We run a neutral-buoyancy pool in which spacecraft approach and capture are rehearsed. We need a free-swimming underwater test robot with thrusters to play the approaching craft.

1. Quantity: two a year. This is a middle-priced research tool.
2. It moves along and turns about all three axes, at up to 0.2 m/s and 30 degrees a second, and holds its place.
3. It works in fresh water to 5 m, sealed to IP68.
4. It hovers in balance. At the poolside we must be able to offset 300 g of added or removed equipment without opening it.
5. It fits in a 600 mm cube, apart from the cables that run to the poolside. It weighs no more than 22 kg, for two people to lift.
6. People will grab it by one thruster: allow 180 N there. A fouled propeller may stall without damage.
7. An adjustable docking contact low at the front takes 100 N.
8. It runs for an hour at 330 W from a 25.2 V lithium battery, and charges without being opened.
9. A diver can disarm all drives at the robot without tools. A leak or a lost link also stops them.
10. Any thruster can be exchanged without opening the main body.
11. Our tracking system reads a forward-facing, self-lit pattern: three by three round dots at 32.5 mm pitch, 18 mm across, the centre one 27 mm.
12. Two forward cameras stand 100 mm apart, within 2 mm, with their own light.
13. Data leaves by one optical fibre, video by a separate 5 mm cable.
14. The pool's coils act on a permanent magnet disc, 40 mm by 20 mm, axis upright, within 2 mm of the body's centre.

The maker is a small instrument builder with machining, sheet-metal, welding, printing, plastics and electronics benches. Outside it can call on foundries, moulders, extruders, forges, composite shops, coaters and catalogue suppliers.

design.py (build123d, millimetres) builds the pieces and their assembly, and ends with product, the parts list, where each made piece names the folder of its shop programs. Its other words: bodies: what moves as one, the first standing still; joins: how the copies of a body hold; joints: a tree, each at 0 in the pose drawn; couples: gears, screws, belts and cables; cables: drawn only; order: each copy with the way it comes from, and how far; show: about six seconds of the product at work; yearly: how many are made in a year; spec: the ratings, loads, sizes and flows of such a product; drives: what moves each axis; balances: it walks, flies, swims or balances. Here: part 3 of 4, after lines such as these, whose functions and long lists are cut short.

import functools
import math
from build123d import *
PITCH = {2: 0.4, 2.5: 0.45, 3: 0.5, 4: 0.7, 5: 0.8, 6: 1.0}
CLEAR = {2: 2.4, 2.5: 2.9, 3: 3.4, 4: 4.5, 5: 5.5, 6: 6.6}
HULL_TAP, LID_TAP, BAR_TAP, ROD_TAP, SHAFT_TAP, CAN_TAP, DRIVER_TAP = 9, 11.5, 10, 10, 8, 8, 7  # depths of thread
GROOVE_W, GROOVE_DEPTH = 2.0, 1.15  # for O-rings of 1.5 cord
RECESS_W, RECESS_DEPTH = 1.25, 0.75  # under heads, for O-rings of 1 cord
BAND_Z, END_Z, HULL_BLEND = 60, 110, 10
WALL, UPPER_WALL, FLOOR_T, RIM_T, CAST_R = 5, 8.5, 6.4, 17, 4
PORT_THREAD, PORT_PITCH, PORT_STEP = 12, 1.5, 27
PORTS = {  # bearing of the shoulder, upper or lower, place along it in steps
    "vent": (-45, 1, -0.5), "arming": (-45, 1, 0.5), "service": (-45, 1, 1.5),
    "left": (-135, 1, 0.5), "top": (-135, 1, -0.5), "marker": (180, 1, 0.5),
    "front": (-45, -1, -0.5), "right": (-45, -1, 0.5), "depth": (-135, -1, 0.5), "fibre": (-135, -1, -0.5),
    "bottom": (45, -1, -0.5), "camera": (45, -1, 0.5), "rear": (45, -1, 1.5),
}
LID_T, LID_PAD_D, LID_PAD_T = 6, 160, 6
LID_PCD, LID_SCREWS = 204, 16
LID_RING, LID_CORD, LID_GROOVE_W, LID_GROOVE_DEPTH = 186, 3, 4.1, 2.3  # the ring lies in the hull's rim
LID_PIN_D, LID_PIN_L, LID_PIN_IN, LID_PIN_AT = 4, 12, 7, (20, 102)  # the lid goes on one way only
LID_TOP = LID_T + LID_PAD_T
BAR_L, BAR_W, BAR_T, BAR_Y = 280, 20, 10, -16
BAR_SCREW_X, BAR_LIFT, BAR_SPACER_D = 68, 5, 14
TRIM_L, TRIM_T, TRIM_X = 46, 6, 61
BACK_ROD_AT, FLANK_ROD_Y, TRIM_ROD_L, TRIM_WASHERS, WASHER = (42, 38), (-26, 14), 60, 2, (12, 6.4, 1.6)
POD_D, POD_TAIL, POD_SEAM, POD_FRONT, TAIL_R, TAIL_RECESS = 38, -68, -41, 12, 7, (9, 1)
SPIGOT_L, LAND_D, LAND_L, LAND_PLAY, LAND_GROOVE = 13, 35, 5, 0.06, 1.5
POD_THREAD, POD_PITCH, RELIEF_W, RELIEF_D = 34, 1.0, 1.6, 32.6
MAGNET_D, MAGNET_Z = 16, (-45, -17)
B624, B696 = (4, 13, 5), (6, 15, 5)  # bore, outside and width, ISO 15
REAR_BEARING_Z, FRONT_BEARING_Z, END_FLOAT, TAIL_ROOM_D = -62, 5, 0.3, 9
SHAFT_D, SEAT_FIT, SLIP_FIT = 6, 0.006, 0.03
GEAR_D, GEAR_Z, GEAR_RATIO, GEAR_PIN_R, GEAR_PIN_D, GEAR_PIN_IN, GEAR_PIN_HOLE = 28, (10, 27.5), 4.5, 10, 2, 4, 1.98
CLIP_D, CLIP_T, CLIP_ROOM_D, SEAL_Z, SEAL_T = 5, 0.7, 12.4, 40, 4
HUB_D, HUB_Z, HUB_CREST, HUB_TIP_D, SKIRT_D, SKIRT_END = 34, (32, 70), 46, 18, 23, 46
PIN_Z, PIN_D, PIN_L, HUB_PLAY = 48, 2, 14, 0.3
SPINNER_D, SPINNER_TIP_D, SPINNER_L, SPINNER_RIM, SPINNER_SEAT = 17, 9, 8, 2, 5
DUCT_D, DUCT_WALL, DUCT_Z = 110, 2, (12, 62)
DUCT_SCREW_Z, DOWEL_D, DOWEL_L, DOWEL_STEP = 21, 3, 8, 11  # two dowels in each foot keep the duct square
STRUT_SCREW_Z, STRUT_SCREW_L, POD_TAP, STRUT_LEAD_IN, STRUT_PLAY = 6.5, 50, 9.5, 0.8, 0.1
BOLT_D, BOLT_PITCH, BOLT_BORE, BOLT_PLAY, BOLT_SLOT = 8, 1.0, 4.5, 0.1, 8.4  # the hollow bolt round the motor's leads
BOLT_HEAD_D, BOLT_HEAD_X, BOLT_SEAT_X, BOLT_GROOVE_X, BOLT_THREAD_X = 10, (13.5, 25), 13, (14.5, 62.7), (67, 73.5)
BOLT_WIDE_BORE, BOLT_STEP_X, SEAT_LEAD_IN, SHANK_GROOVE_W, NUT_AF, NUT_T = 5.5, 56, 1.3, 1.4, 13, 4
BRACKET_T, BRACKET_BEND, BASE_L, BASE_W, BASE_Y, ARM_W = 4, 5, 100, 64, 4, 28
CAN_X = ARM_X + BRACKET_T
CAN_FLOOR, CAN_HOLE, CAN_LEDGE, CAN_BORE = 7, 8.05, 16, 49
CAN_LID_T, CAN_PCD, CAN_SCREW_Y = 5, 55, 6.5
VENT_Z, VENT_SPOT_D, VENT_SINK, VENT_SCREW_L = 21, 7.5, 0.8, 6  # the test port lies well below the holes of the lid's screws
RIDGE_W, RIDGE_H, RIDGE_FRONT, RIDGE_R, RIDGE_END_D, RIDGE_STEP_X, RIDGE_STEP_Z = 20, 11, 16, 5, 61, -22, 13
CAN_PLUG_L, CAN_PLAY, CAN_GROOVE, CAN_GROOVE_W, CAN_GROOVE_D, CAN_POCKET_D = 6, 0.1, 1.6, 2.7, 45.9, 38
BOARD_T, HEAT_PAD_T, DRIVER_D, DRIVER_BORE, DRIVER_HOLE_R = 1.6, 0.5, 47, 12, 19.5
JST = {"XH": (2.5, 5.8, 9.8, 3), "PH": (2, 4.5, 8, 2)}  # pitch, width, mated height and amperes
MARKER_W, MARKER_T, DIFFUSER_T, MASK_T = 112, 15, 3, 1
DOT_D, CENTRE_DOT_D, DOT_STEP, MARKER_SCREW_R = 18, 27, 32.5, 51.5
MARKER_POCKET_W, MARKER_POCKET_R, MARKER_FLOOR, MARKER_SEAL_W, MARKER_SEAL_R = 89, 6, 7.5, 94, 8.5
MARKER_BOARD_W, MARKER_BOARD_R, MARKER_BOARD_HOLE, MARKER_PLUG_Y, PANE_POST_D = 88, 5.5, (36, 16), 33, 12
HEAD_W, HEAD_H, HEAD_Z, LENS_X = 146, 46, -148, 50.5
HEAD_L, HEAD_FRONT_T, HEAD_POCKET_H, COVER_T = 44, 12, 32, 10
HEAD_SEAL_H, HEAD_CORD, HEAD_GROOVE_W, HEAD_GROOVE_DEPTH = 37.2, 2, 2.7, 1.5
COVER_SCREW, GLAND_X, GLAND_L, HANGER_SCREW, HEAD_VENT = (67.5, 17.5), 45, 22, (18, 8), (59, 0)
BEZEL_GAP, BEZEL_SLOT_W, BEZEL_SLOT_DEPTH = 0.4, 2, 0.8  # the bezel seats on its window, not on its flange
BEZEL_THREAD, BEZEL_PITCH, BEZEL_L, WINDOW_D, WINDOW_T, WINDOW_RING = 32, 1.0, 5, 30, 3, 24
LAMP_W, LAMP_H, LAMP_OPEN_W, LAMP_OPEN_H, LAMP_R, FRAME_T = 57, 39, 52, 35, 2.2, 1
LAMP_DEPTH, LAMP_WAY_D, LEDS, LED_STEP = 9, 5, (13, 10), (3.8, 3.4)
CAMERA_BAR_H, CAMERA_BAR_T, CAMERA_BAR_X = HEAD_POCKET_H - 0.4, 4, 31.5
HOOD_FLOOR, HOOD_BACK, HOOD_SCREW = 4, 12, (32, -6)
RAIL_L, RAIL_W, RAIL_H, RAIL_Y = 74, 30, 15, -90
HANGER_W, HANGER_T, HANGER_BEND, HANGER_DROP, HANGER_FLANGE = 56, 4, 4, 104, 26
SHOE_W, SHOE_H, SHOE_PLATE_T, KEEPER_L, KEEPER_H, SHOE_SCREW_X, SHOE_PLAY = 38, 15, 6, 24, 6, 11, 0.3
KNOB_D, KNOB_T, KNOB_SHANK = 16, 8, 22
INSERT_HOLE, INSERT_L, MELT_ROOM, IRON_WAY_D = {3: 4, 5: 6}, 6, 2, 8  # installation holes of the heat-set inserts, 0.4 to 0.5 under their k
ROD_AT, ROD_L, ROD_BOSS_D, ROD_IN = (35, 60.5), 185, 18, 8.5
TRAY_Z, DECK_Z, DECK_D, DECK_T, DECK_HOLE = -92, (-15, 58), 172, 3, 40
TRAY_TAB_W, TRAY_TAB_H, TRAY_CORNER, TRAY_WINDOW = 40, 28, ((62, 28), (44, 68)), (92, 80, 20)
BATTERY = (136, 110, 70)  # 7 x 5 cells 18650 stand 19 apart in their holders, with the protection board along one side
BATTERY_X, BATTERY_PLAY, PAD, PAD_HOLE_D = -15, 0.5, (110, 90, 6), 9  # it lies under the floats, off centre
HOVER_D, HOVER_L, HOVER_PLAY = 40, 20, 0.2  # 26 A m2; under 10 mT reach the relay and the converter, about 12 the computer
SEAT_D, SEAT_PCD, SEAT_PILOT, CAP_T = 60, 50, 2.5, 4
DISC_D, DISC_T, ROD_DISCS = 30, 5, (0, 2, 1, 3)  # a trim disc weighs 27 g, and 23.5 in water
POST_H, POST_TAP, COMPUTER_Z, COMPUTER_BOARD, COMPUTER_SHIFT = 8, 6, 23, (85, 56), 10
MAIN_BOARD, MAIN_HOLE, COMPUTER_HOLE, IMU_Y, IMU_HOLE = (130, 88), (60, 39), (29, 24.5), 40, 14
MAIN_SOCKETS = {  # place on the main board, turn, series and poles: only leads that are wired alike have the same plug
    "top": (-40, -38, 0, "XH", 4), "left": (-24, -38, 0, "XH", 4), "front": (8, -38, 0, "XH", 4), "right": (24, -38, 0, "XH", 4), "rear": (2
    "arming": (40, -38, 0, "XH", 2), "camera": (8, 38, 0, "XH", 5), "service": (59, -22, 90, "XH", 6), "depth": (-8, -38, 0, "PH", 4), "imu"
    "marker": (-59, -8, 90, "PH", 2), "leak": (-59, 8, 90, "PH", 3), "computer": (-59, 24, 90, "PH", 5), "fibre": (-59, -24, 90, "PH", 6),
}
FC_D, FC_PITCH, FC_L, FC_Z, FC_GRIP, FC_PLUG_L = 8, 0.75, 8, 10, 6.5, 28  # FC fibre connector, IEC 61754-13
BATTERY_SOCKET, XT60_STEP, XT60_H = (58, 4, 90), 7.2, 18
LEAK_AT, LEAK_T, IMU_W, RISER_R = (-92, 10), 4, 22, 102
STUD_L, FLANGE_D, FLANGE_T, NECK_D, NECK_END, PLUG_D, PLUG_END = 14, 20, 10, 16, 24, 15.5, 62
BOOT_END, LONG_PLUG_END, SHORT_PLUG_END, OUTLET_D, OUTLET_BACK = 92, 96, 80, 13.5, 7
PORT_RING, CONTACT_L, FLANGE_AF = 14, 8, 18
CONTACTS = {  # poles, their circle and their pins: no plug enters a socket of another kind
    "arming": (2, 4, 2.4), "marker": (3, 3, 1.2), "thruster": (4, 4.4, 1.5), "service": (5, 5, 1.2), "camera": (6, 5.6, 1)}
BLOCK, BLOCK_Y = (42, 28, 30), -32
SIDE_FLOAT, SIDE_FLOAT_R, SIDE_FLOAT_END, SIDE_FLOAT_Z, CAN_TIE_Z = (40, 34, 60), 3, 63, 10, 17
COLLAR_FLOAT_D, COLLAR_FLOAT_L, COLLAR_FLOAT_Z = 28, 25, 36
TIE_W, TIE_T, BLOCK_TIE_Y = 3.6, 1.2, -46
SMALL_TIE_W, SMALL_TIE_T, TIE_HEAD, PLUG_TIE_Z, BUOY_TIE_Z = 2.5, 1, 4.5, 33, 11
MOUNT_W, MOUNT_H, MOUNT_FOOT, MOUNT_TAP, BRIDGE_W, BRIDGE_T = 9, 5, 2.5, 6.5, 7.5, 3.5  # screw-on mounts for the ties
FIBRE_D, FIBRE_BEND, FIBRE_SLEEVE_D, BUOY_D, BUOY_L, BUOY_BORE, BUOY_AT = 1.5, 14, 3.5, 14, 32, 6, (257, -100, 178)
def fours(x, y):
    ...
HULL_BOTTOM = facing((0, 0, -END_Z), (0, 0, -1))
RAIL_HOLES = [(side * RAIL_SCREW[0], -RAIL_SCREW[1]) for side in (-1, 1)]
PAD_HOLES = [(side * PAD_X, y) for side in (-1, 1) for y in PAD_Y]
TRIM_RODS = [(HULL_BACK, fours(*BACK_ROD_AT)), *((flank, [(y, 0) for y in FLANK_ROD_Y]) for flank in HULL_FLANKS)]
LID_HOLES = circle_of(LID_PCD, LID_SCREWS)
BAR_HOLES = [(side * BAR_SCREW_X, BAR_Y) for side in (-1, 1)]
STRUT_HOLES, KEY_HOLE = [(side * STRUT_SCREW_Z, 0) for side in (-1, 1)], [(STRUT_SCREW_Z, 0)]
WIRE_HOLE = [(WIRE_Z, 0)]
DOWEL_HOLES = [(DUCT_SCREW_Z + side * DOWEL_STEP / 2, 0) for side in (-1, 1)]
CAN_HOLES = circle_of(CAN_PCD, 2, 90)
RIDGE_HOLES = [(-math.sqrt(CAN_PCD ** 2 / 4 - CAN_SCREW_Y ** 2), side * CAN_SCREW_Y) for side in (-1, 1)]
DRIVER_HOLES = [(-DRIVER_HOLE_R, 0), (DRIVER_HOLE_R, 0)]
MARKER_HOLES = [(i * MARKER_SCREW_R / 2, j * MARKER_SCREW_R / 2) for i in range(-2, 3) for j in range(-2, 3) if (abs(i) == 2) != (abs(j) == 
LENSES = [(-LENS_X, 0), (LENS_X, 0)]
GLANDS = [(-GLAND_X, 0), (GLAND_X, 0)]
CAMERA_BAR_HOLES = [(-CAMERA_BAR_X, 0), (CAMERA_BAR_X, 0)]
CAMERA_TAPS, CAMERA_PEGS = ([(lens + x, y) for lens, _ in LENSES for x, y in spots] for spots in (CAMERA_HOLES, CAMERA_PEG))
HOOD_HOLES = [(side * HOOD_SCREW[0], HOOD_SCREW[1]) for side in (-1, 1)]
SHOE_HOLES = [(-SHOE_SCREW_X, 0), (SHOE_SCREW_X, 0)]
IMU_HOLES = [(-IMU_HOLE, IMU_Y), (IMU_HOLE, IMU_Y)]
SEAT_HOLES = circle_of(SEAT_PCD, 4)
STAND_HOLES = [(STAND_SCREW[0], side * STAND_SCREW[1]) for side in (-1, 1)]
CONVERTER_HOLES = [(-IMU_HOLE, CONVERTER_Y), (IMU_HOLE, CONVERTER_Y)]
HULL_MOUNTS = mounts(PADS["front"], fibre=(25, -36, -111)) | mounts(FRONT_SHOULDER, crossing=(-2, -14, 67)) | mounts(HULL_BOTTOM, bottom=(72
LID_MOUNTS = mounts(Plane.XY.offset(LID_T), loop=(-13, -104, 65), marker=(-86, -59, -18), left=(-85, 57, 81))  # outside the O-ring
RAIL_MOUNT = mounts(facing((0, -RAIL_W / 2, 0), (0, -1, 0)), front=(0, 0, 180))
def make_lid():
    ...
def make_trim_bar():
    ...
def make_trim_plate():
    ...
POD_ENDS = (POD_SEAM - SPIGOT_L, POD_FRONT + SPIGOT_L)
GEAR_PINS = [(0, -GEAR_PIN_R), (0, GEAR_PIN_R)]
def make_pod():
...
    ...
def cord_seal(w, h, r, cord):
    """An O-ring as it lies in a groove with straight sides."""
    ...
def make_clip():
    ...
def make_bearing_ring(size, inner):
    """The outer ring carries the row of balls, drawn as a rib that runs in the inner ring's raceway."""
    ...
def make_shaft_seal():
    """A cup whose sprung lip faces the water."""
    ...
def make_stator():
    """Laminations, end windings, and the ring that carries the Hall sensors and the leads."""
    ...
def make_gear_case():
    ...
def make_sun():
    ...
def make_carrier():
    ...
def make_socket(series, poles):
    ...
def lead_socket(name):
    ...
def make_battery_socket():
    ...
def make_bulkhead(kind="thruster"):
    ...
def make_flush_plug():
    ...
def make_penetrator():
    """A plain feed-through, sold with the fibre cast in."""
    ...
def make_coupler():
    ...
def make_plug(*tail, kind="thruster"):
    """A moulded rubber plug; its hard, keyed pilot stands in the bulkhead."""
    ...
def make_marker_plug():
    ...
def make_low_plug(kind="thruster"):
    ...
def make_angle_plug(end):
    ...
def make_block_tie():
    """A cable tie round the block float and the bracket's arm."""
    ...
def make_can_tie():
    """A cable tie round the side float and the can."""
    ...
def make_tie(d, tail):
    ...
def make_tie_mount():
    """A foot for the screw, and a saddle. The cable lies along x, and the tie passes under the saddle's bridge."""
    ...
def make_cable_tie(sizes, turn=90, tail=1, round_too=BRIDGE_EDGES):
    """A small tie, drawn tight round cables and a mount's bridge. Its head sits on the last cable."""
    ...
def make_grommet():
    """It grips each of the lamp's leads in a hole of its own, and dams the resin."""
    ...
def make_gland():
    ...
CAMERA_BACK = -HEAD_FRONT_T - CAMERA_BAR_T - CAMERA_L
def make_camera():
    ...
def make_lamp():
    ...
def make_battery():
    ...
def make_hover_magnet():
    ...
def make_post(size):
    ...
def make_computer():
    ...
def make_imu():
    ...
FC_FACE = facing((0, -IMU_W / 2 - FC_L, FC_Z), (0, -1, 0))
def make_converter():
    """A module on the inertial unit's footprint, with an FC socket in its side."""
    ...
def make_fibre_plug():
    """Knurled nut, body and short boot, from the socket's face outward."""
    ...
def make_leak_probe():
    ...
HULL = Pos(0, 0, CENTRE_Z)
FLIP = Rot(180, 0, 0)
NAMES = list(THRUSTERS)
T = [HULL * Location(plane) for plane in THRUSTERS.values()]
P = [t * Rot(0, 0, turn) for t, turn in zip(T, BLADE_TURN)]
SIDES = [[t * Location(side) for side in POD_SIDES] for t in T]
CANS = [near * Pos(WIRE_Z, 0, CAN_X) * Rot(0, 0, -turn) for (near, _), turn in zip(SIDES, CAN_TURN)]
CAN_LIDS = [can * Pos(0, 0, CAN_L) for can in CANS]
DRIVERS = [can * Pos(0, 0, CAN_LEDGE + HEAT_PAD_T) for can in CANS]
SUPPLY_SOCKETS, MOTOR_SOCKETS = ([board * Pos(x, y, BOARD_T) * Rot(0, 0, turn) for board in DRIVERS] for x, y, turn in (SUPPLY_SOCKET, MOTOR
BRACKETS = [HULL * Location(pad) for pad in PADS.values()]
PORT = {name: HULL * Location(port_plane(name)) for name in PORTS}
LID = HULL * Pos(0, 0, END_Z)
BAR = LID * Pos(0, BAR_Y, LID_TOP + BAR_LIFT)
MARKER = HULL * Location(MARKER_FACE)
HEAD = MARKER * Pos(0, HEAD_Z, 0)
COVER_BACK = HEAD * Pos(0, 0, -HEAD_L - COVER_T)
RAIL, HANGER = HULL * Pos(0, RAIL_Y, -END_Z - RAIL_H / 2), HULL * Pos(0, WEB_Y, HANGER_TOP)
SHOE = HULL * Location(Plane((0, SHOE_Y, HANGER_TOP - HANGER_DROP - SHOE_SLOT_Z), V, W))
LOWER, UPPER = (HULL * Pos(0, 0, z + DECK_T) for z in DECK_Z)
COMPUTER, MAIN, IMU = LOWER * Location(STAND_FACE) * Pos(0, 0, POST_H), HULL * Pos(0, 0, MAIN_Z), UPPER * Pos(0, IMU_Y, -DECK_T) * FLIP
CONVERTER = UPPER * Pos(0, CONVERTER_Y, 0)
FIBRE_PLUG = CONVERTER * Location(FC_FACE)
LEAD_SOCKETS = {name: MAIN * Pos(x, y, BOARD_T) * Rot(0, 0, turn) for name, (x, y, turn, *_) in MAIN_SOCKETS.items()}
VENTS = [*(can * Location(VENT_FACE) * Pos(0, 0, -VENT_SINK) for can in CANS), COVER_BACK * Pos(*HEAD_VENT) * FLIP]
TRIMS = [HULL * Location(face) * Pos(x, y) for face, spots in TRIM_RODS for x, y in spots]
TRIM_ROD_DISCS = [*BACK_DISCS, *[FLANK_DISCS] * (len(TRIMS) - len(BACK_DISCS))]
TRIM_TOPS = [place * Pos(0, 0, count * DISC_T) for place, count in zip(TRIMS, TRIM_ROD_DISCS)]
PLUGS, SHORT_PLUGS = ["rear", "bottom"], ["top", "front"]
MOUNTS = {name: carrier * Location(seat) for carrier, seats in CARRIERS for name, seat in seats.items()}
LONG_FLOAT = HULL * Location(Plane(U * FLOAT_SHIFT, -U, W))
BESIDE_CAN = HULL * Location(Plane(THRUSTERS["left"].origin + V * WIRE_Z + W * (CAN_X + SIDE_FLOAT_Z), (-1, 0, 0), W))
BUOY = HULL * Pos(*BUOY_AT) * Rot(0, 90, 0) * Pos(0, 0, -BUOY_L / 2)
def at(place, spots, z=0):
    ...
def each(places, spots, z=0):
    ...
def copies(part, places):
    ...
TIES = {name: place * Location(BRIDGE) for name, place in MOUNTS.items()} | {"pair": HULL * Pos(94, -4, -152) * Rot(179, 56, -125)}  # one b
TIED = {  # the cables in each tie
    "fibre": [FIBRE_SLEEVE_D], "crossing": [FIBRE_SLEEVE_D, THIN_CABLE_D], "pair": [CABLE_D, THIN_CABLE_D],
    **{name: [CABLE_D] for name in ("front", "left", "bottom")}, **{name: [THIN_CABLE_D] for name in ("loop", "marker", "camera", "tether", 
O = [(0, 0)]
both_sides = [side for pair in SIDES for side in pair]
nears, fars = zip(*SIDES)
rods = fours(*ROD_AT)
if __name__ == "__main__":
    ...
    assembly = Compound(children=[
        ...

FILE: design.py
        LID * make_lid(),  # Lid-1
        LID * Pos(0, 0, -LID_GROOVE_DEPTH / 2) * make_o_ring(LID_RING, LID_CORD),  # Lid O-ring-1

        LID * Pos(*LID_PIN_AT, -LID_PIN_IN) * make_pin(LID_PIN_D, LID_PIN_L),  # Lid dowel-1
        *copies(make_screw("ISO7380", 5, 16), at(LID, LID_HOLES, LID_T)),  # Lid screw
        *copies(ring(BAR_SPACER_D, CLEAR[4], BAR_LIFT), at(LID, BAR_HOLES, LID_TOP)),  # Bar spacer
        BAR * make_trim_bar(),  # Trim bar-1
        BAR * Pos(TRIM_X, 0, BAR_T) * make_trim_plate(),  # Trim plate-1
        BAR * Pos(-BAR_SCREW_X, 0, BAR_T) * make_screw("ISO7380", 4, 20),  # Short bar screw-1
        BAR * Pos(BAR_SCREW_X, 0, BAR_T + TRIM_T) * make_screw("ISO7380", 4, 30),  # Long bar screw-1
        *copies(make_rod(TRIM_ROD_L), each(TRIMS, O, TRIM_ROD_L - ROD_IN)),  # Trim rod
        *copies(make_trim_disc(), [place * Pos(0, 0, k * DISC_T) for place, count in zip(TRIMS, TRIM_ROD_DISCS) for k in range(count)]),  # Outer trim disc
        *copies(ring(*WASHER), [top * Pos(0, 0, k * WASHER[2]) for top in TRIM_TOPS for k in range(TRIM_WASHERS)]),  # Trim washer
        *copies(make_nut(), each(TRIM_TOPS, O, TRIM_WASHERS * WASHER[2])),  # Trim rod nut

        *copies(make_bracket(), BRACKETS),  # Bracket
        *copies(make_screw("ISO10642", 4, 12), each(BRACKETS, PAD_HOLES, BRACKET_T)),  # Bracket screw
        *copies(make_pod(), T),  # Pod
        *copies(make_tail_cap(), T),  # Tail cap
        *copies(make_nose(), T),  # Nose
        *copies(make_o_ring(LAND_D - GROOVE_DEPTH - 1.5, 1.5), [t * Pos(0, 0, z + way * (LAND_GROOVE + GROOVE_W / 2)) for t in T for z, way in ((POD_SEAM, -1), (POD_FRONT, 1))]),  # Pod O-ring
        *copies(make_stator(), T),  # Stator
        *copies(ring(MAGNET_D, SHAFT_D + 0.04, MAGNET_Z[1] - MAGNET_Z[0]), each(T, O, MAGNET_Z[0])),  # Rotor
        *copies(make_rotor_shaft(), T),  # Rotor shaft
        *copies(make_bearing_ring(B624, True), [t * Pos(0, 0, z) for t in T for z in (REAR_BEARING_Z, FRONT_BEARING_Z)]),  # Rotor bearing inner
        *copies(make_bearing_ring(B624, False), [t * Pos(0, 0, z) for t in T for z in (REAR_BEARING_Z, FRONT_BEARING_Z)]),  # Rotor bearing outer
        *copies(make_gear_case(), T),  # Gearbox case
        *copies(make_sun(), T),  # Gearbox sun
        *copies(make_carrier(), P),  # Gearbox carrier
        *copies(make_pin(GEAR_PIN_D, 6), each(T, GEAR_PINS, GEAR_Z[0] - GEAR_PIN_IN)),  # Gearbox dowel
        *copies(make_propeller_shaft(), P),  # Propeller shaft
        *copies(make_bearing_ring(B696, True), [t * Pos(0, 0, GEAR_Z[1] + k * B696[2]) for t in T for k in (0, 1)]),  # Shaft bearing inner
        *copies(make_bearing_ring(B696, False), [t * Pos(0, 0, GEAR_Z[1] + k * B696[2]) for t in T for k in (0, 1)]),  # Shaft bearing outer
        *copies(make_clip(), each(P, O, BEARINGS_END)),  # Shaft clip
        *copies(make_shaft_seal(), each(T, O, SEAL_Z)),  # Shaft seal
        *copies(make_pin(PIN_D, PIN_L), [p * Pos(-PIN_L / 2, 0, PIN_Z) * Rot(0, 90, 0) for p in P]),  # Drive pin
        *copies(make_right_hand_propeller(), P[0::2]),  # Right-hand propeller
        *copies(make_left_hand_propeller(), P[1::2]),  # Left-hand propeller
        *copies(make_spinner(), each(P, O, HUB_Z[1])),  # Spinner
        *copies(make_screw("ISO4762", 3, 12), each(P, O, HUB_Z[1] + SPINNER_SEAT)),  # Spinner screw
        *copies(make_strut(), [t * Rot(0, 0, 180) for t in T]),  # Strut
        *copies(make_wire_strut(), T),  # Wire strut
        *copies(make_duct(), T),  # Duct
        *copies(make_duct_pad(), [t * Rot(0, 0, turn) for t in T for turn in (0, 180)]),  # Duct pad
        *copies(make_screw("ISO10642", 3, 12), each(both_sides, [(DUCT_SCREW_Z, 0)], DUCT_PAD_X)),  # Duct screw
        *copies(make_pin(DOWEL_D, DOWEL_L), each(both_sides, DOWEL_HOLES, DUCT_D / 2 - DOWEL_L)),  # Duct dowel
        *copies(make_screw("ISO10642", 4, STRUT_SCREW_L), each(fars, STRUT_HOLES, CAN_X)),  # Strut screw
        *copies(make_screw("ISO4762", 4, STRUT_SCREW_L), each(nears, KEY_HOLE, CAN_X)),  # Key screw
        *copies(make_wire_bolt(), each(nears, WIRE_HOLE)),  # Wire bolt
        *copies(make_o_ring((HEAD_GROOVE_D + BOLT_HEAD_D) / 2 - 1.5, 1.5), each(nears, WIRE_HOLE, BOLT_GROOVE_X[0] + GROOVE_W / 2)),  # Bolt O-ring
        *copies(make_o_ring((SHANK_GROOVE_D + CAN_HOLE) / 2 - 1, 1), each(nears, WIRE_HOLE, BOLT_GROOVE_X[1] + SHANK_GROOVE_W / 2)),  # Can O-ring
        *copies(make_driver_can(), CANS),  # Driver can
        *copies(make_can_nut(), each(CANS, O, CAN_FLOOR)),  # Can nut
        *copies(make_heat_pad(), each(CANS, O, CAN_LEDGE)),  # Heat pad
        *copies(make_driver_board(), DRIVERS),  # Driver board
        *copies(make_socket("XH", 4), SUPPLY_SOCKETS),  # Supply socket
        *copies(make_socket("XH", 8), MOTOR_SOCKETS),  # Motor socket
        *copies(make_screw("ISO7380", 2.5, 8), each(DRIVERS, DRIVER_HOLES, BOARD_T)),  # Driver screw
        *copies(make_can_lid(), CAN_LIDS),  # Can lid
        *copies(make_o_ring((CAN_BORE + CAN_GROOVE_D) / 2 - 2, 2), each(CAN_LIDS, O, -CAN_GROOVE - CAN_GROOVE_W / 2)),  # Can lid O-ring
        *copies(make_can_potting(), CAN_LIDS),  # Can potting
        *copies(make_screw("ISO7380", 3, 12), each(CAN_LIDS, CAN_HOLES, CAN_LID_T)),  # Can screw
        *copies(make_screw("ISO7380", 3, 20), each(CAN_LIDS, RIDGE_HOLES, RIDGE_STEP_Z)),  # Ridge screw
        *copies(make_o_ring(3, 1), each(VENTS, O, -RECESS_DEPTH / 2)),  # Vent O-ring
        *copies(make_screw("ISO7380-2", 3, VENT_SCREW_L), VENTS),  # Vent screw

        *copies(make_bulkhead(), [PORT[name] for name in NAMES]),  # Bulkhead connector
        PORT["marker"] * make_bulkhead("marker"),  # Marker socket-1
        PORT["camera"] * make_bulkhead("camera"),  # Camera socket-1
        PORT["service"] * make_bulkhead("service"),  # Service socket-1
        PORT["arming"] * make_bulkhead("arming"),  # Arming socket-1
        PORT["vent"] * make_flush_plug(),  # Vent plug-1
        PORT["depth"] * make_flush_plug(),  # Depth sensor-1
        PORT["fibre"] * make_penetrator(),  # Fibre penetrator-1
        *copies(make_o_ring(PORT_RING, 1.5), each(PORT.values(), O, GROOVE_DEPTH / 2)),  # Port O-ring
        *copies(make_low_plug(), [PORT[name] for name in PLUGS]),  # Cable plug
        PORT["marker"] * make_marker_plug(),  # Marker plug-1
        PORT["camera"] * make_low_plug("camera"),  # Camera plug-1
        PORT["left"] * make_angle_plug(LONG_PLUG_END),  # Long angle plug-1
        *copies(make_angle_plug(SHORT_PLUG_END), [PORT[name] for name in SHORT_PLUGS]),  # Short angle plug
        PORT["right"] * make_plug((PLUG_D, 48), (12, 56), (12, BOOT_END - 10), (10, BOOT_END)),  # Booted plug-1
        PORT["service"] * make_plug((PLUG_D, 46), (10, 58), (7, LONG_PLUG_END), kind="service"),  # Blanking plug-1
        PORT["arming"] * make_plug((PLUG_D, 52), (10, 60), (9, 76), (15, 80), (15, 108), (13, 110), (10, 110), (10, 107), kind="arming"),  # Arming plug-1

        MARKER * make_marker_housing(),  # Marker housing-1
        MARKER * Pos(0, 0, MARKER_FLOOR) * make_marker_board(),  # Marker board-1
        MARKER * make_marker_potting(),  # Marker potting-1
        *copies(make_screw("ISO4762", 2, 6), at(MARKER, fours(*MARKER_BOARD_HOLE), MARKER_FLOOR + BOARD_T)),  # Marker board screw
        MARKER * Pos(0, 0, MARKER_T - GROOVE_DEPTH / 2) * cord_seal(MARKER_SEAL_W, MARKER_SEAL_W, MARKER_SEAL_R, 1.5),  # Marker O-ring-1
        MARKER * Pos(0, 0, MARKER_T) * make_diffuser(),  # Diffuser-1
        MARKER * Pos(0, 0, MARKER_T + DIFFUSER_T) * make_mask(),  # Mask-1
        *copies(make_screw("ISO7380", 2.5, 10), at(MARKER, MARKER_HOLES, MARKER_T + DIFFUSER_T + MASK_T)),  # Mask screw
        *copies(make_screw("ISO7380", 4, 25), at(MARKER, fours(MARKER_SCREW_R, MARKER_SCREW_R), MARKER_T + DIFFUSER_T + MASK_T)),  # Marker screw

        HEAD * make_camera_housing(),  # Camera housing-1
        HEAD * Pos(0, 0, -HEAD_FRONT_T - CAMERA_BAR_T) * make_camera_bar(),  # Camera bar-1
        *copies(make_screw("ISO4762", 3, 10), at(HEAD * FLIP, CAMERA_BAR_HOLES, HEAD_FRONT_T + CAMERA_BAR_T)),  # Camera bar screw
        HEAD * Pos(0, 0, -HEAD_FRONT_T - CAMERA_BAR_T) * make_grommet(),  # Lamp grommet-1
        *copies(make_camera(), at(HEAD, LENSES)),  # Camera
        *copies(make_screw("ISO4762", 2, 16), [place * FLIP for place in at(HEAD, CAMERA_TAPS, CAMERA_BACK)]),  # Camera screw
        *copies(make_o_ring(WINDOW_RING, 1.5), at(HEAD, LENSES, -WINDOW_SEAT - GROOVE_DEPTH / 2)),  # Window O-ring
        *copies(make_lens_window(), at(HEAD, LENSES, -WINDOW_SEAT)),  # Lens window
        *copies(make_bezel(), at(HEAD, LENSES, BEZEL_GAP)),  # Bezel
        HEAD * Pos(0, 0, -LAMP_DEPTH) * make_lamp(),  # Lamp-1
        HEAD * make_lamp_potting(),  # Lamp potting-1
        HEAD * Pos(0, 0, -WINDOW_T - FRAME_T) * make_lamp_window(),  # Lamp window-1
        HEAD * Pos(0, 0, -FRAME_T) * make_lamp_frame(),  # Lamp frame-1
        HEAD * Pos(0, 0, -HEAD_L) * make_camera_cover(),  # Camera cover-1
        HEAD * Pos(0, 0, -HEAD_L - HEAD_GROOVE_DEPTH / 2) * cord_seal(2 * LENS_X + HEAD_SEAL_H, HEAD_SEAL_H, HEAD_SEAL_H / 2, HEAD_CORD),  # Cover O-ring-1
        *copies(make_screw("ISO4762", 4, 20), at(COVER_BACK * FLIP, fours(*COVER_SCREW))),  # Cover screw
        *copies(make_o_ring(PORT_THREAD, 1), at(COVER_BACK, GLANDS, RECESS_DEPTH / 2)),  # Gland O-ring
        *copies(make_gland(), at(COVER_BACK * FLIP, GLANDS)),  # Camera gland
        HEAD * make_hood(),  # Hood-1
        *copies(make_screw("ISO7380", 3, 10), at(HEAD * Location(HEAD_BOTTOM), HOOD_HOLES, HOOD_FLOOR)),  # Hood screw
        RAIL * make_rail(),  # Rail-1
        HANGER * make_hanger(),  # Hanger-1
        *copies(make_screw("ISO7380", 4, 8), at(COVER_BACK * FLIP, fours(*HANGER_SCREW), HANGER_T)),  # Hanger screw
        *copies(make_screw("ISO4762", 4, 25), at(HULL * Location(HULL_BOTTOM), RAIL_HOLES, RAIL_H + HANGER_T)),  # Rail screw
        SHOE * make_shoe(),  # Shoe-1
        SHOE * Location(SHOE_FLOOR) * make_insert(5),  # Thumb insert-1
        *copies(make_insert(3), at(SHOE * Location(SHOE_FACE), SHOE_HOLES)),  # Plate insert
        SHOE * Location(SHOE_FACE) * make_shoe_plate(),  # Shoe plate-1
        *copies(make_screw("ISO7380", 3, 10), at(SHOE * Location(SHOE_FACE), SHOE_HOLES, SHOE_PLATE_T - 2)),  # Shoe screw
        SHOE * Pos(0, 0, SHOE_SLOT_Z - KNOB_SHANK) * FLIP * make_thumb_screw(),  # Thumb screw-1

        *copies(make_rod(ROD_L), at(HULL, rods, TRAY_Z - ROD_IN + ROD_L)),  # Rack rod
        HULL * Pos(0, 0, TRAY_Z) * make_battery_tray(),  # Battery tray-1
        HULL * Pos(BATTERY_X, 0, TRAY_Z + DECK_T) * make_battery(),  # Battery-1
        HULL * Pos(0, 0, TRAY_Z + DECK_T + BATTERY[2]) * make_battery_pad(),  # Battery pad-1
        *copies(make_deck(), [HULL * Pos(0, 0, z) for z in DECK_Z]),  # Deck
        *copies(make_battery_spacer(), at(HULL, rods, TRAY_Z + DECK_T)),  # Battery spacer
        *copies(make_deck_spacer(), at(LOWER, rods)),  # Deck spacer
        LOWER * make_magnet_seat(),  # Magnet seat-1
        LOWER * Pos(0, 0, SEAT_FLOOR) * make_hover_magnet(),  # Hover magnet-1
        LOWER * Pos(0, 0, SEAT_H) * make_magnet_cap(),  # Magnet cap-1
        *copies(make_screw("ISO4762", 3, 30), at(LOWER, SEAT_HOLES, SEAT_H + CAP_T)),  # Magnet screw
        *copies(make_trim_disc(), [UPPER * Pos(x, y, k * DISC_T) for (x, y), count in zip(rods, ROD_DISCS) for k in range(count)]),  # Trim disc
        *copies(make_nut(), [UPPER * Pos(x, y, count * DISC_T) for (x, y), count in zip(rods, ROD_DISCS)]),  # Rack nut
        LOWER * make_computer_stand(),  # Computer stand-1
        *copies(make_post(2.5), at(COMPUTER, fours(*COMPUTER_HOLE), -POST_H)),  # Computer post
        COMPUTER * make_computer(),  # Computer-1
        *copies(make_screw("ISO7380", 2.5, 6), at(COMPUTER, fours(*COMPUTER_HOLE), BOARD_T)),  # Computer screw
        IMU * make_imu(),  # Inertial unit-1
        CONVERTER * make_converter(),  # Fibre converter-1
        *copies(make_screw("ISO7380", 3, 6), at(UPPER, CONVERTER_HOLES, 3)),  # Converter screw
        FIBRE_PLUG * make_fibre_plug(),  # Fibre plug-1
        *copies(make_post(3), at(UPPER, fours(*MAIN_HOLE))),  # Board post
        *copies(make_screw("ISO7380", 3, 6), at(MAIN, fours(*MAIN_HOLE), BOARD_T) + at(IMU, [(x, 0) for x, _ in IMU_HOLES], 3) + at(LOWER * FLIP, STAND_HOLES, DECK_T)),  # Board screw
        HULL * Pos(*LEAK_AT, FLOOR_T - END_Z) * make_leak_probe(),  # Leak probe-1
        MAIN * make_main_board(),  # Main board-1
        *copies(lead_socket("top"), [LEAD_SOCKETS[name] for name in NAMES]),  # Lead socket
        *copies(lead_socket("depth"), [LEAD_SOCKETS["depth"], LEAD_SOCKETS["imu"]]),  # Sensor lead socket
        LEAD_SOCKETS["arming"] * lead_socket("arming"),  # Arming lead socket-1
        LEAD_SOCKETS["camera"] * lead_socket("camera"),  # Camera lead socket-1
        LEAD_SOCKETS["service"] * lead_socket("service"),  # Service lead socket-1
        LEAD_SOCKETS["marker"] * lead_socket("marker"),  # Marker lead socket-1
        LEAD_SOCKETS["leak"] * lead_socket("leak"),  # Leak lead socket-1
        LEAD_SOCKETS["computer"] * lead_socket("computer"),  # Computer lead socket-1
        LEAD_SOCKETS["fibre"] * lead_socket("fibre"),  # Fibre lead socket-1
        MAIN * Pos(*BATTERY_SOCKET[:2], BOARD_T) * Rot(0, 0, BATTERY_SOCKET[2]) * make_battery_socket(),  # Battery socket-1

        LONG_FLOAT * make_long_float(),  # Long float-1
        SIDES[0][1] * Pos(0, BLOCK_Y, CAN_X) * Rot(0, 0, 90) * make_block_float(),  # Block float-1
        T[0] * Pos(-CAN_X - (BLOCK[2] - BRACKET_T) / 2, BLOCK_TIE_Y, 0) * Rot(90, 0, 90) * make_block_tie(),  # Block tie-1
        BESIDE_CAN * make_side_float(),  # Side float-1
        BESIDE_CAN * Pos(0, 0, CAN_TIE_Z) * make_can_tie(),  # Can tie-1
        PORT["marker"] * Pos(0, 0, COLLAR_FLOAT_Z) * make_collar_float(),  # Collar float-1
        BUOY * make_coupler(),  # Fibre coupler-1
        BUOY * make_buoy(),  # Buoy-1
        BUOY * Pos(0, 0, BUOY_TIE_Z) * Rot(0, 0, 90) * make_tie(BUOY_D, 1),  # Buoy tie-1
        PORT["marker"] * Pos(0, 0, COLLAR_FLOAT_Z + COLLAR_FLOAT_L / 2) * Rot(0, 0, 90) * make_tie(COLLAR_FLOAT_D, 1),  # Collar tie-1
        *copies(make_tie(PLUG_D, 8), [PORT[name] * Pos(0, 0, PLUG_TIE_Z) * Rot(0, 0, 90) for name in ("top", "left")]),  # Plug tie

        *copies(make_tie_mount(), MOUNTS.values()),  # Tie mount
        *copies(make_screw("ISO7380", 3, 8), each([place for name, place in MOUNTS.items() if name not in RAIL_MOUNT], O, MOUNT_FOOT)),  # Mount screw
        MOUNTS["front"] * Pos(0, 0, MOUNT_FOOT) * make_screw("ISO7380", 3, 12),  # Long mount screw-1
        TIES["fibre"] * make_cable_tie(TIED["fibre"]),  # Fibre tie-1
        TIES["crossing"] * make_cable_tie(TIED["crossing"], 150, 70),  # Crossing tie-1
        TIES["loop"] * make_cable_tie(TIED["loop"], 90, 15),  # Marker cable tie-1
        *copies(make_cable_tie(TIED["marker"]), [TIES["marker"], TIES["camera"]]),  # Thin cable tie
        *copies(make_cable_tie(TIED["video"]), [TIES["tether"], TIES["video"]]),  # Video cable tie
        TIES["front"] * make_cable_tie(TIED["front"], 130, 22),  # Front cable tie-1
        *copies(make_cable_tie(TIED["left"]), [TIES["left"], TIES["bottom"]]),  # Thick cable tie
        TIES["pair"] * make_cable_tie(TIED["pair"], 180, 3, round_too=[]),  # Pair tie-1
    ])


# ---- The product
def made(name, material, finish, **more):
    return name, {"folder": name.lower().replace(" ", "_").replace("-", "_"), "material": material, "finish": finish, **more}


def bought(name, what, finish=None, **more):
    return name, {"bought": what, **({"finish": finish} if finish else {}), **more}


def thread(male, d, pitch, start, end):
    point = lambda p: [0, 0, p] if isinstance(p, (int, float)) else list(p)
    return {"male": male, "d": d, "pitch": pitch, "from": point(start), "to": point(end)}


def some(name, count, first=1):
    return [f"{name}-{k}" for k in range(first, first + count)]


def share(name, each_has, n):
    """The copies of a piece that belong to thruster n."""
    return some(name, each_has, each_has * (n - 1) + 1)


def spot(place, *local):
    return [round(v, 2) for v in (place * Pos(*local)).position]


def way(place, *local):
    return [round(v, 5) for v in (place * Pos(*local)).position - place.position]


def put(what, direction=None, travel=30):
    step = {"put": [what] if isinstance(what, str) else what}
    return step | {"from": list(direction), "travel": travel} if direction else step


def group(name, *steps):
    return {"group": name, "steps": list(steps)}


ALU, SHEET, STEEL, POM = "aluminium 6061-T6", "aluminium 5052-H32", "stainless steel 316", "acetal (POM)"
BLACK, BLACK_PLASTIC, BRIGHT, RUBBER = "#1c1f20 paint", "#1a1c1e plastic", "stainless steel", "black rubber"
STUD = [thread(True, PORT_THREAD, PORT_PITCH, 0, -STUD_L)]
POD_THREADS = [(POD_SEAM - LAND_L - RELIEF_W, POD_ENDS[0]), (POD_FRONT + LAND_L + RELIEF_W, POD_ENDS[1])]
MOTOR = "frameless brushless motor 30 mm, 24 V 50 W, with Hall sensors"
GEARBOX = "planetary gearbox 28 mm, 4.5:1, 0.6 N m"
WET_MATE = "keyed wet-mate bulkhead connector M12x1.5, {} poles, 5 A, with inner lead"
RESIN = "polyurethane potting resin, cast"
ON_BOARD = dict(zip(NAMES, some("Lead socket", len(NAMES)))) | {"depth": "Sensor lead socket-1", "imu": "Sensor lead socket-2"}

ON_BOARD |= {name: f"{name.capitalize()} lead socket-1" for name in MAIN_SOCKETS if name not in ON_BOARD}


def jst(series, poles):
    return f"JST {series} connector, {poles} poles, {JST[series][3]} A, header and keyed plug"


PIECES = dict([
    made("Hull", "aluminium A356", BLACK, threads=[thread(False, 6, PITCH[6], *(face.from_local_coords((x, y, z)) for z in (0, -ROD_TAP)))
                                                   for face, spots in ((Plane.XY.offset(TRAY_Z), fours(*ROD_AT)), *TRIM_RODS) for x, y in spots]),
    made("Lid", ALU, BLACK),
    made("Trim bar", "stainless steel 304", "#3c4244 paint"), made("Trim plate", "stainless steel 304", "#3c4244 paint"),
    made("Bracket", SHEET, "aluminium"),
    made("Pod", ALU, "aluminium", threads=[thread(True, POD_THREAD, POD_PITCH, *ends) for ends in POD_THREADS]),
    made("Tail cap", ALU, "aluminium", threads=[thread(False, POD_THREAD, POD_PITCH, POD_SEAM - LAND_L - 1, POD_ENDS[0])]),
    made("Nose", ALU, "aluminium", threads=[thread(False, POD_THREAD, POD_PITCH, POD_FRONT + LAND_L + 1, POD_ENDS[1])]),
    made("Rotor shaft", "stainless steel 303", BRIGHT), made("Propeller shaft", STEEL, BRIGHT),
    made("Right-hand propeller", "PA12", "#e4e6dc plastic"), made("Left-hand propeller", "PA12", "#e4e6dc plastic"),
    made("Spinner", STEEL, BRIGHT), made("Strut", ALU, "aluminium"), made("Wire strut", ALU, "aluminium"), made("Duct", ALU, "aluminium"),
    made("Wire bolt", STEEL, BRIGHT, threads=[thread(True, BOLT_D, BOLT_PITCH, *BOLT_THREAD_X)]),
    made("Driver can", ALU, BLACK), made("Can lid", "PVC", BLACK_PLASTIC), made("Driver board", "FR4", "green plastic"), made("Heat pad", "silicone", "grey rubber"),
    made("Marker housing", "PVC", BLACK_PLASTIC), made("Marker board", "FR4", "white plastic"), made("Diffuser", "acrylic", "#f2f6f4 plastic"), made("Mask", SHEET, "#101214 paint"),
    made("Camera housing", ALU, BLACK, threads=[thread(False, BEZEL_THREAD, BEZEL_PITCH, (x, 0, 0), (x, 0, -BEZEL_L - 1)) for x, _ in LENSES]),
    made("Camera cover", ALU, BLACK), made("Camera bar", SHEET, "aluminium"),
    made("Bezel", ALU, "#7d8a66 paint", threads=[thread(True, BEZEL_THREAD, BEZEL_PITCH, -RELIEF_W, -BEZEL_L)]),
    made("Lens window", "acrylic", "clear"), made("Lamp window", "acrylic", "clear"), made("Lamp frame", "acrylic", "#7d8a66 plastic"),
    made("Hood", "PA12", "#26292a plastic"), made("Rail", "aluminium 6063-T6", "aluminium"), made("Hanger", SHEET, "aluminium"),
    made("Shoe", "PA12", "#dcdcc0 plastic"), made("Shoe plate", "PA12", "#dcdcc0 plastic"),
    made("Thumb screw", STEEL, BRIGHT, threads=[thread(True, 5, PITCH[5], -3, -KNOB_SHANK)]),
    made("Battery tray", SHEET, "aluminium"), made("Deck", SHEET, "aluminium"), made("Battery pad", "foam", "dark grey foam"),
    made("Battery spacer", ALU, "aluminium"), made("Deck spacer", ALU, "aluminium"), made("Computer stand", SHEET, "aluminium"), made("Magnet cap", SHEET, "aluminium"),
    made("Magnet seat", POM, "white plastic"), made("Main board", "FR4", "green plastic"),
    made("Trim disc", STEEL, BRIGHT), made("Outer trim disc", STEEL, BRIGHT, folder="trim_disc"),
    made("Long float", "foam", "#565f5c foam"), made("Block float", "foam", "#3e4443 foam"), made("Side float", "foam", "#3e4443 foam"),
    made("Collar float", "foam", "#7c8380 foam"), made("Buoy", "foam", "#24232a foam"), made("Duct pad", ALU, "aluminium"),

    bought("Stator", MOTOR, "copper", grams=105), bought("Rotor", MOTOR, "nickel", grams=35),
    bought("Gearbox case", GEARBOX, "steel", grams=42), bought("Gearbox sun", GEARBOX, "steel", grams=1), bought("Gearbox carrier", GEARBOX, "steel", grams=21),
    bought("Rotor bearing inner", "BEARING 624"), bought("Rotor bearing outer", "BEARING 624"),
    bought("Shaft bearing inner", "BEARING 696"), bought("Shaft bearing outer", "BEARING 696"),
    bought("Shaft seal", "spring-loaded PTFE lip seal 6x15x4", "#30302c plastic", material="PTFE", grams=1, flexible=True),
    bought("Shaft clip", "DIN6799 5", BRIGHT), bought("Drive pin", "ISO2338 2x14", BRIGHT), bought("Gearbox dowel", "ISO2338 2x6", BRIGHT),
    bought("Duct dowel", f"ISO2338 {DOWEL_D}x{DOWEL_L}", BRIGHT, material=STEEL), bought("Lid dowel", f"ISO2338 {LID_PIN_D}x{LID_PIN_L}", BRIGHT, material=STEEL),
    *(bought(name, f"ORING {size}", RUBBER, material="rubber NBR") for name, size in {
        "Lid O-ring": "186x3", "Pod O-ring": "32x1.5", "Bolt O-ring": "7.5x1.5", "Can O-ring": "6.5x1", "Can lid O-ring": "45x2", "Port O-ring": "14x1.5", "Window O-ring": "24x1.5",
        "Vent O-ring": "3x1", "Gland O-ring": "12x1"}.items()),
    bought("Marker O-ring", "NBR O-ring 113 x 1.5", RUBBER, material="rubber NBR", grams=1), bought("Cover O-ring", "NBR O-ring 99 x 2", RUBBER, material="rubber NBR", grams=1),
    *(bought(name, size, BRIGHT, material=STEEL) for name, size in {
        "Lid screw": "ISO7380 M5x16", "Short bar screw": "ISO7380 M4x20", "Long bar screw": "ISO7380 M4x30", "Bracket screw": "ISO10642 M4x12", "Spinner screw": "ISO4762 M3x12",
        "Duct screw": "ISO10642 M3x12", "Driver screw": "ISO7380 M2.5x8", "Can screw": "ISO7380 M3x12", "Marker board screw": "ISO4762 M2x6", "Mask screw": "ISO7380 M2.5x10",
        "Marker screw": "ISO7380 M4x25", "Camera bar screw": "ISO4762 M3x10", "Cover screw": "ISO4762 M4x20", "Hood screw": "ISO7380 M3x10", "Hanger screw": "ISO7380 M4x8",
        "Rail screw": "ISO4762 M4x25", "Shoe screw": "ISO7380 M3x10", "Board screw": "ISO7380 M3x6", "Computer screw": "ISO7380 M2.5x6", "Magnet screw": "ISO4762 M3x30",
        "Mount screw": "ISO7380 M3x8", "Long mount screw": "ISO7380 M3x12", "Rack rod": f"ROD M6x{ROD_L}", "Rack nut": "ISO7040 M6",
        "Strut screw": f"ISO10642 M4x{STRUT_SCREW_L}", "Key screw": f"ISO4762 M4x{STRUT_SCREW_L}", "Can nut": "ISO4035 M8x1", "Ridge screw": "ISO7380 M3x20", "Camera screw": "ISO4762 M2x16",
        "Converter screw": "ISO7380 M3x6", "Trim rod": f"ROD M6x{TRIM_ROD_L}", "Trim washer": "ISO7089 M6", "Trim rod nut": "ISO7040 M6"}.items()),
    bought("Vent screw", f"flanged button head screw ISO 7380-2, M3 x {VENT_SCREW_L}", BRIGHT, material=STEEL, threads=[thread(True, 3, PITCH[3], 0, -VENT_SCREW_L)]),
    *(bought(name, f"INSERT M{size}x{INSERT_L}", "brass") for name, size in (("Plate insert", 3), ("Thumb insert", 5))),
    bought("Bar spacer", "nylon spacer 14 x 4.5 x 5", BLACK_PLASTIC, material="PA6", grams=1),
    *(bought(name, f"hexagon stand-off M{size} x {POST_H}, male and female", "brass", material="brass C360", threads=[thread(True, size, PITCH[size], 0, -DECK_T), thread(False, size, PITCH[size], POST_H, POST_H - POST_TAP)])
      for name, size in (("Board post", 3), ("Computer post", 2.5))),
    bought("Supply socket", jst("XH", 4), "white plastic", grams=1), bought("Motor socket", jst("XH", 8), "white plastic", grams=2),
    *(bought(copy.split("-")[0], jst(*MAIN_SOCKETS[name][3:]), "white plastic", grams=1) for name, copy in ON_BOARD.items()),
    bought("Battery socket", "XT60 connector, 30 A, header and keyed plug", "yellow plastic", grams=7),
    *(bought(name, WET_MATE.format(CONTACTS[kind][0]), "#2a2d2e paint", material=STEEL, grams=35, threads=STUD)
      for name, kind in (("Bulkhead connector", "thruster"), ("Marker socket", "marker"), ("Camera socket", "camera"), ("Service socket", "service"))),
    bought("Arming socket", WET_MATE.format(2), BRIGHT, material=STEEL, grams=35, threads=STUD),
    bought("Vent plug", "pressure relief valve and vacuum test plug M12x1.5", "#34383a paint", material=STEEL, grams=20, threads=STUD),
    bought("Depth sensor", "flush pressure sensor M12x1.5, 2 bar, 3.3 V, I2C", "#2a2d2e paint", material=STEEL, grams=18, threads=STUD),
    bought("Fibre penetrator", "potted feed-through M12x1.5, bend-insensitive fibre G.657.A2, with inner pigtail of 440", BRIGHT, material=STEEL, grams=70, threads=STUD),
    bought("Fibre converter", "serial to single-fibre converter module, FC, 3.3 V 0.5 W", "blue plastic", grams=20,
           threads=[thread(True, FC_D, FC_PITCH, FC_FACE.origin, FC_FACE.offset(-FC_L).origin)]),
    bought("Fibre plug", "FC fibre plug with short boot, ready on the pigtail", "nickel", grams=4, threads=[thread(False, FC_D, FC_PITCH, -FC_GRIP, 0)]),
    bought("Fibre coupler", "sealed in-line fibre connector, 6 x 32", BRIGHT, material=STEEL, grams=3),
    *(bought(name, f"keyed wet-mate cable plug{form}, {CONTACTS[kind][0]} poles, 5 A", RUBBER, material="rubber CR", grams=grams) for name, form, kind, grams in (
        ("Marker plug", "", "marker", 14), ("Booted plug", " with long boot", "thruster", 18),
        ("Long angle plug", " with swivelling side outlet, long", "thruster", 20), ("Short angle plug", " with swivelling side outlet, short", "thruster", 17),
        ("Cable plug", " with swivelling side outlet, low", "thruster", 10), ("Camera plug", " with swivelling side outlet, low", "camera", 10))),
    bought("Block tie", "cable tie 3.6 x 150", "white plastic", material="PA6", grams=1, flexible=True), bought("Can tie", "cable tie 3.6 x 300", BLACK_PLASTIC, material="PA6", grams=1, flexible=True),
    *(bought(f"{name} tie", "cable tie 2.5 x 120", BLACK_PLASTIC if name in ("Fibre", "Thin cable", "Video cable", "Thick cable") else "white plastic", material="PA6", flexible=True)
      for name in ("Buoy", "Collar", "Plug", "Fibre", "Crossing", "Marker cable", "Thin cable", "Video cable", "Front cable", "Thick cable", "Pair")),
    bought("Tie mount", "screw-on saddle mount for cable ties, 18 x 9, M3", BLACK_PLASTIC, material="PA6"),
    bought("Blanking plug", "keyed wet-mate blanking plug, 5 poles", RUBBER, material="rubber CR", grams=12),
    bought("Arming plug", "keyed wet-mate shorting plug with pull knob, 2 poles, 5 A (stop switch)", "red rubber", material="rubber CR", grams=22),
    bought("Can potting", RESIN, RUBBER, material="TPU", grams=2), bought("Marker potting", RESIN, RUBBER, material="TPU", grams=3),
    bought("Lamp potting", "clear " + RESIN, "clear", material="TPU", grams=6), bought("Lamp grommet", "two-hole sealing grommet 5, for 1.2 wires", RUBBER, material="rubber NBR"),
    bought("Camera gland", "GLAND M12", BLACK_PLASTIC),
    bought("Camera", "camera module 24 x 24 with lens, locating peg and two screw holes, 9 to 30 V, 1 W", "#2b3a48 plastic", grams=18),
    bought("Lamp", "LED array 13 x 10 on metal core, current-regulated, 20 to 30 V, 5 W", "#e6f0ea plastic", grams=12),
    bought("Battery", "lithium-ion battery 7S5P of 18650 cells, 25.2 V 15 Ah, 20 A, with protection board and thermistor", "blue plastic", grams=1750),
    bought("Hover magnet", f"MAGNET {HOVER_D}x{HOVER_L}", "nickel"),
    bought("Computer", "single-board control computer with heat sink, 5 V 8 W", "green plastic", grams=85),
    bought("Inertial unit", "inertial measurement unit, 3.3 V", "red plastic", grams=15),
    bought("Leak probe", "adhesive leak probe, 3.3 V", "blue plastic", grams=1),
])

BODIES, JOINTS, COUPLES, DRIVES = {"hull": ["Hull-1"]}, [], [], []
JOINS = [
    ["Leak probe-1", "Hull-1", "glue"], ["Battery pad-1", "Battery-1", "glue"], ["Battery socket-1", "Main board-1", "solder"],
    *([plug, "Main board-1", "solder"] for plug in ON_BOARD.values()),
    ["Lamp-1", "Camera housing-1", "glue"], *([piece, "Lamp potting-1", "glue"] for piece in ("Camera housing-1", "Lamp window-1", "Lamp frame-1")), ["Lamp grommet-1", "Camera bar-1", "press"],
    ["Long float-1", "Hull-1", "glue"], ["Collar float-1", "Marker plug-1", "glue"], ["Lid dowel-1", "Hull-1", "press"],
    ["Block tie-1", "Block float-1", "tie"], ["Block tie-1", "Bracket-1", "tie"], ["Can tie-1", "Side float-1", "tie"], ["Can tie-1", "Driver can-2", "tie"],
    ["Buoy tie-1", "Buoy-1", "tie"], ["Collar tie-1", "Collar float-1", "tie"], ["Plug tie-1", "Short angle plug-1", "tie"], ["Plug tie-2", "Long angle plug-1", "tie"],
    ["Buoy-1", "Fibre coupler-1", "glue"], ["Marker potting-1", "Marker housing-1", "glue"],
    *([insert, "Shoe-1", "press"] for insert in ("Thumb insert-1", *some("Plate insert", 2))),  # melted in hot
]
MOUNT_OF = dict(zip(MOUNTS, some("Tie mount", len(MOUNTS))))
SCREW_OF = dict(zip(MOUNTS, [*some("Mount screw", len(MOUNTS) - 1), "Long mount screw-1"]))
TIE_ON = {"fibre": "Fibre tie-1", "crossing": "Crossing tie-1", "loop": "Marker cable tie-1", "marker": "Thin cable tie-1", "camera": "Thin cable tie-2",
          "tether": "Video cable tie-1", "video": "Video cable tie-2", "front": "Front cable tie-1", "left": "Thick cable tie-1", "bottom": "Thick cable tie-2"}
JOINS += [[tie, MOUNT_OF[name], "tie"] for name, tie in TIE_ON.items()]
IN_PORT = dict(zip(NAMES, some("Bulkhead connector", len(NAMES)))) | {name: f"{name.capitalize()} socket-1" for name in ("marker", "camera", "service", "arming")}
IN_PORT |= {"vent": "Vent plug-1", "depth": "Depth sensor-1", "fibre": "Fibre penetrator-1"}
ON_PORT = dict(zip(PLUGS, some("Cable plug", 2))) | dict(zip(SHORT_PLUGS, some("Short angle plug", 2)))
ON_PORT |= {"left": "Long angle plug-1", "right": "Booted plug-1", "marker": "Marker plug-1", "camera": "Camera plug-1", "service": "Blanking plug-1"}
JOINS += [[plug, IN_PORT[name], "press"] for name, plug in (ON_PORT | {"arming": "Arming plug-1"}).items()]  # they hold by the grip of their rubber, and unplug by hand
UP, DOWN, FRONT, BACK, RIGHT = (0, 0, 1), (0, 0, -1), (0, -1, 0), (0, 1, 0), (1, 0, 0)


def mount_steps(seats):
    return [put(piece[name], way(MOUNTS[name], 0, 0, 1), 15) for name in seats for piece in (MOUNT_OF, SCREW_OF)]


def trim_steps():
    """Each rod is screwed into the hull, and takes its discs, washers and nut."""
    for n, (place, count) in enumerate(zip(TRIMS, TRIM_ROD_DISCS), 1):
        stack = [*some("Outer trim disc", count, sum(TRIM_ROD_DISCS[:n - 1]) + 1), *share("Trim washer", TRIM_WASHERS, n), f"Trim rod nut-{n}"]
        yield put(f"Trim rod-{n}", way(place, 0, 0, 1), 10)
        yield from (put(piece, way(place, 0, 0, 1), TRIM_ROD_L - ROD_IN + 1 - min(k, count) * DISC_T) for k, piece in enumerate(stack))


def thruster_steps(n, t, p):
    """A thruster is built, wired and leak-tested on the bench, and goes on the hull with four screws and its plug.
    The motor's leads come with their contacts crimped on; once through bolt, can and board, these click into the plug above the can's rim."""
    ahead, astern, near, far, out = way(t, 0, 0, 1), way(t, 0, 0, -1), way(t, 1, 0, 0), way(t, -1, 0, 0), way(t, 0, 1, 0)
    vent, dowels = way(VENTS[n - 1], 0, 0, 1), share("Duct dowel", 4, n)
    one = lambda name: f"{name}-{n}"
    pair = lambda name: share(name, 2, n)
    rotor_bearings, shaft_bearings = ([list(rings) for rings in zip(pair(f"{kind} bearing inner"), pair(f"{kind} bearing outer"))] for kind in ("Rotor", "Shaft"))
    return [
        group(f"rotor {n}", put(one("Rotor shaft")), put(one("Rotor"), astern, 50), put(rotor_bearings[0], astern, 10)),
        group(f"nose {n}", put(one("Propeller shaft")), *(put(bearing, ahead, 45) for bearing in shaft_bearings), put(one("Shaft clip"), way(p, -1, 0, 0), 12),
              put(one("Nose"), ahead, 60), put(one("Shaft seal"), ahead, 32), put(one("Drive pin"), way(p, 1, 0, 0), 15)),
        group(f"wire strut {n}", put(one("Wire strut")), put(one("Wire bolt"), far, 60), put(one("Bolt O-ring"), far, 5), put(one("Can O-ring"), near, 13)),
        group(f"pod {n}", put(one("Pod")), put(pair("Pod O-ring")[0], astern, 15), put(pair("Pod O-ring")[1], ahead, 15),
              put(one("Stator"), astern, 46), put(rotor_bearings[1], ahead, 22), put(f"@rotor {n}", astern, 75), put(one("Tail cap"), astern, 25),
              put(pair("Gearbox dowel"), ahead, 22), put([one("Gearbox case"), one("Gearbox sun"), one("Gearbox carrier")], ahead, 20), put(f"@nose {n}", ahead, 20),
              put(f"@wire strut {n}", near, 20), put(one("Strut"), far, 20), put(one("Duct"), ahead, 60), put(dowels[:2], near, 10), put(dowels[2:], far, 10),
              *(put(name, side, 14) for piece in ("Duct pad", "Duct screw") for name, side in zip(pair(piece), (near, far))),
              put(HANDS[n - 1], ahead, 40), put(one("Spinner"), ahead, 10), put(one("Spinner screw"), ahead, 18)),
        group(f"driver {n}", put(one("Driver board")), put([one("Supply socket"), one("Motor socket")], near, 10)),
        group(f"can lid {n}", put(one("Can lid")), {"put": [one("Can potting")], "in_place": "poured"}, put(one("Can lid O-ring"), far, 8)),
        group(f"thruster {n}", put(one("Bracket")), put(f"@pod {n}", out, 80), put(pair("Strut screw"), far, 55), put(one("Key screw"), near, 55),
              put(one("Driver can"), near, 15), put(one("Can nut"), near, 42), put(one("Heat pad"), near, 32), put(f"@driver {n}", near, 32), put(pair("Driver screw"), near, 36),
              put(f"@can lid {n}", near, 12), put(pair("Can screw") + pair("Ridge screw"), near, 25), put(one("Vent O-ring"), vent, 10), put(one("Vent screw"), vent, 10)),
        put(f"@thruster {n}", out, 20), put(share("Bracket screw", 4, n), out, 20),
    ]


HANDS = [f"{hand}-hand propeller-{k}" for k in (1, 2, 3) for hand in ("Right", "Left")]
for n, (name, t) in enumerate(zip(NAMES, T), 1):
    prop, rotor, axis = f"{name} propeller", f"{name} rotor", way(t, 0, 0, 1)
    BODIES[prop] = [HANDS[n - 1], *(f"{piece}-{n}" for piece in ("Propeller shaft", "Gearbox carrier", "Shaft clip", "Drive pin", "Spinner", "Spinner screw")), *share("Shaft bearing inner", 2, n)]
    BODIES[rotor] = [*(f"{piece}-{n}" for piece in ("Rotor shaft", "Rotor", "Gearbox sun")), *share("Rotor bearing inner", 2, n)]
    JOINTS += [{"name": prop, "type": "hinge", "on": "hull", "moves": prop, "at": spot(t, 0, 0, GEAR_Z[1] + B696[2]), "axis": axis},
               {"name": rotor, "type": "hinge", "on": "hull", "moves": rotor, "at": spot(t, 0, 0, FRONT_BEARING_Z), "axis": axis}]
    COUPLES.append({"follows": rotor, "drive": prop, "ratio": GEAR_RATIO, "between": [f"Gearbox sun-{n}", f"Gearbox carrier-{n}"], "unit": True})
    # 0.042 N m/A through 4.5:1 at 90%: 0.2 N m at 1.2 A, and 0.4 N m at the driver's limit of 2.4 A. At 1,000 rpm the propeller (pitch 114) takes 0.19 N m and gives about 11 N
    DRIVES.append({"joint": prop, "by": [f"Stator-{n}", f"Rotor-{n}"], "rated": 0.2, "peak": 0.4, "speed": 6000, "brake": False})
    JOINS += [[f"Stator-{n}", f"Pod-{n}", "glue"], [f"Rotor-{n}", f"Rotor shaft-{n}", "glue"], [f"Shaft seal-{n}", f"Nose-{n}", "press"],
              [f"Supply socket-{n}", f"Driver board-{n}", "solder"], [f"Motor socket-{n}", f"Driver board-{n}", "solder"],
              [f"Can potting-{n}", f"Can lid-{n}", "glue"], [f"Wire bolt-{n}", f"Wire strut-{n}", "glue"],
              [f"Spinner screw-{n}", f"Propeller shaft-{n}", "glue"],  # medium threadlocker, undone with a key, as on the rods; the pod's caps are only greased
              *([pin, f"{piece}-{n}", "press"] for pin, piece in zip(share("Duct dowel", 4, n), ("Wire strut", "Wire strut", "Strut", "Strut"))),
              *([pin, f"Pod-{n}", "press"] for pin in share("Gearbox dowel", 2, n)),
              *([inner, f"Rotor shaft-{n}", "press"] for inner in share("Rotor bearing inner", 2, n)),
              *([inner, f"Propeller shaft-{n}", "press"] for inner in share("Shaft bearing inner", 2, n))]

# Every wet stainless thread goes into its aluminium with insulating jointing compound, which also keeps the water out of the blind holes.
ORDER = [
    put("Hull-1"), put("Lid dowel-1", UP, 10), *mount_steps(HULL_MOUNTS),
    *(put(piece, way(PORT[name], 0, 0, 1), 20) for k, name in enumerate(PORTS, 1) for piece in (f"Port O-ring-{k}", IN_PORT[name])),
    {"put": ["Leak probe-1"], "path": [[0, 0, 30], [50, 0, 0], [0, 0, 200]]},
    put(some("Rack rod", 4), UP, 220), put("Battery tray-1", UP, 210), put(some("Battery spacer", 4), UP, 205),
    {"put": ["Battery-1"], "path": [[0, 0, TRAY_TAB_H], [-BATTERY_X, 0, 0], [0, 0, 180]]}, put("Battery pad-1", UP, 150),
    group("computer", put("Computer stand-1"), put(some("Computer post", 4), RIGHT, 10), put("Computer-1", RIGHT, 10), put(some("Computer screw", 4), RIGHT, 20)),
    group("lower deck", put("Deck-1"), put("@computer", UP, 10), put(some("Board screw", 2, 7), DOWN, 10),
          put("Magnet seat-1", UP, 10), put("Hover magnet-1", UP, 25), put("Magnet cap-1", UP, 10), put(some("Magnet screw", 4), UP, 40)),
    put("@lower deck", UP, 150), put(some("Deck spacer", 4), UP, 135),
    group("main board", put("Main board-1"), put([*ON_BOARD.values(), "Battery socket-1"], UP, 10)),
    group("upper deck", put("Deck-2"), put("Inertial unit-1", DOWN, 10), put(some("Board screw", 2, 5), DOWN, 20), put("Fibre converter-1", UP, 10), put(some("Converter screw", 2), UP, 20),
          put(some("Board post", 4), UP, 10), put("@main board", UP, 10), put(some("Board screw", 4), UP, 20)),
    put("@upper deck", UP, 70), *(put(disc, UP, 55) for disc in some("Trim disc", sum(ROD_DISCS))), put(some("Rack nut", 4), UP, 55),
    {"put": ["Fibre plug-1"], "path": [[0, -FC_L, 0], [0, 0, 13], [0, 20, 0], [0, 0, 40]]},
    put("Lid O-ring-1", UP, 10), put("Lid-1", UP, 10), put(some("Lid screw", LID_SCREWS), UP, 20), *mount_steps(LID_MOUNTS),
    *(step for n, (t, p) in enumerate(zip(T, P), 1) for step in thruster_steps(n, t, p)),
    put(some("Bar spacer", 2), RIGHT, 5), put("Trim bar-1", RIGHT, BAR_L), put("Trim plate-1", UP, 10), put(["Short bar screw-1", "Long bar screw-1"], UP, 35),
    *trim_steps(),
    group("marker", put("Marker housing-1"), {"put": ["Marker potting-1"], "in_place": "poured"}, put("Marker board-1", FRONT, 12), put(some("Marker board screw", 4), FRONT, 15), put("Marker O-ring-1", FRONT, 10),
          put("Diffuser-1", FRONT, 10), put("Mask-1", FRONT, 10), put(some("Mask screw", len(MARKER_HOLES)), FRONT, 15)),
    put("@marker", FRONT, 20), put(some("Marker screw", 4), FRONT, 28),
    group("cameras", put("Camera bar-1"), put([*some("Camera", 2), "Lamp grommet-1"], BACK, 12), put(some("Camera screw", 4), BACK, 20)),
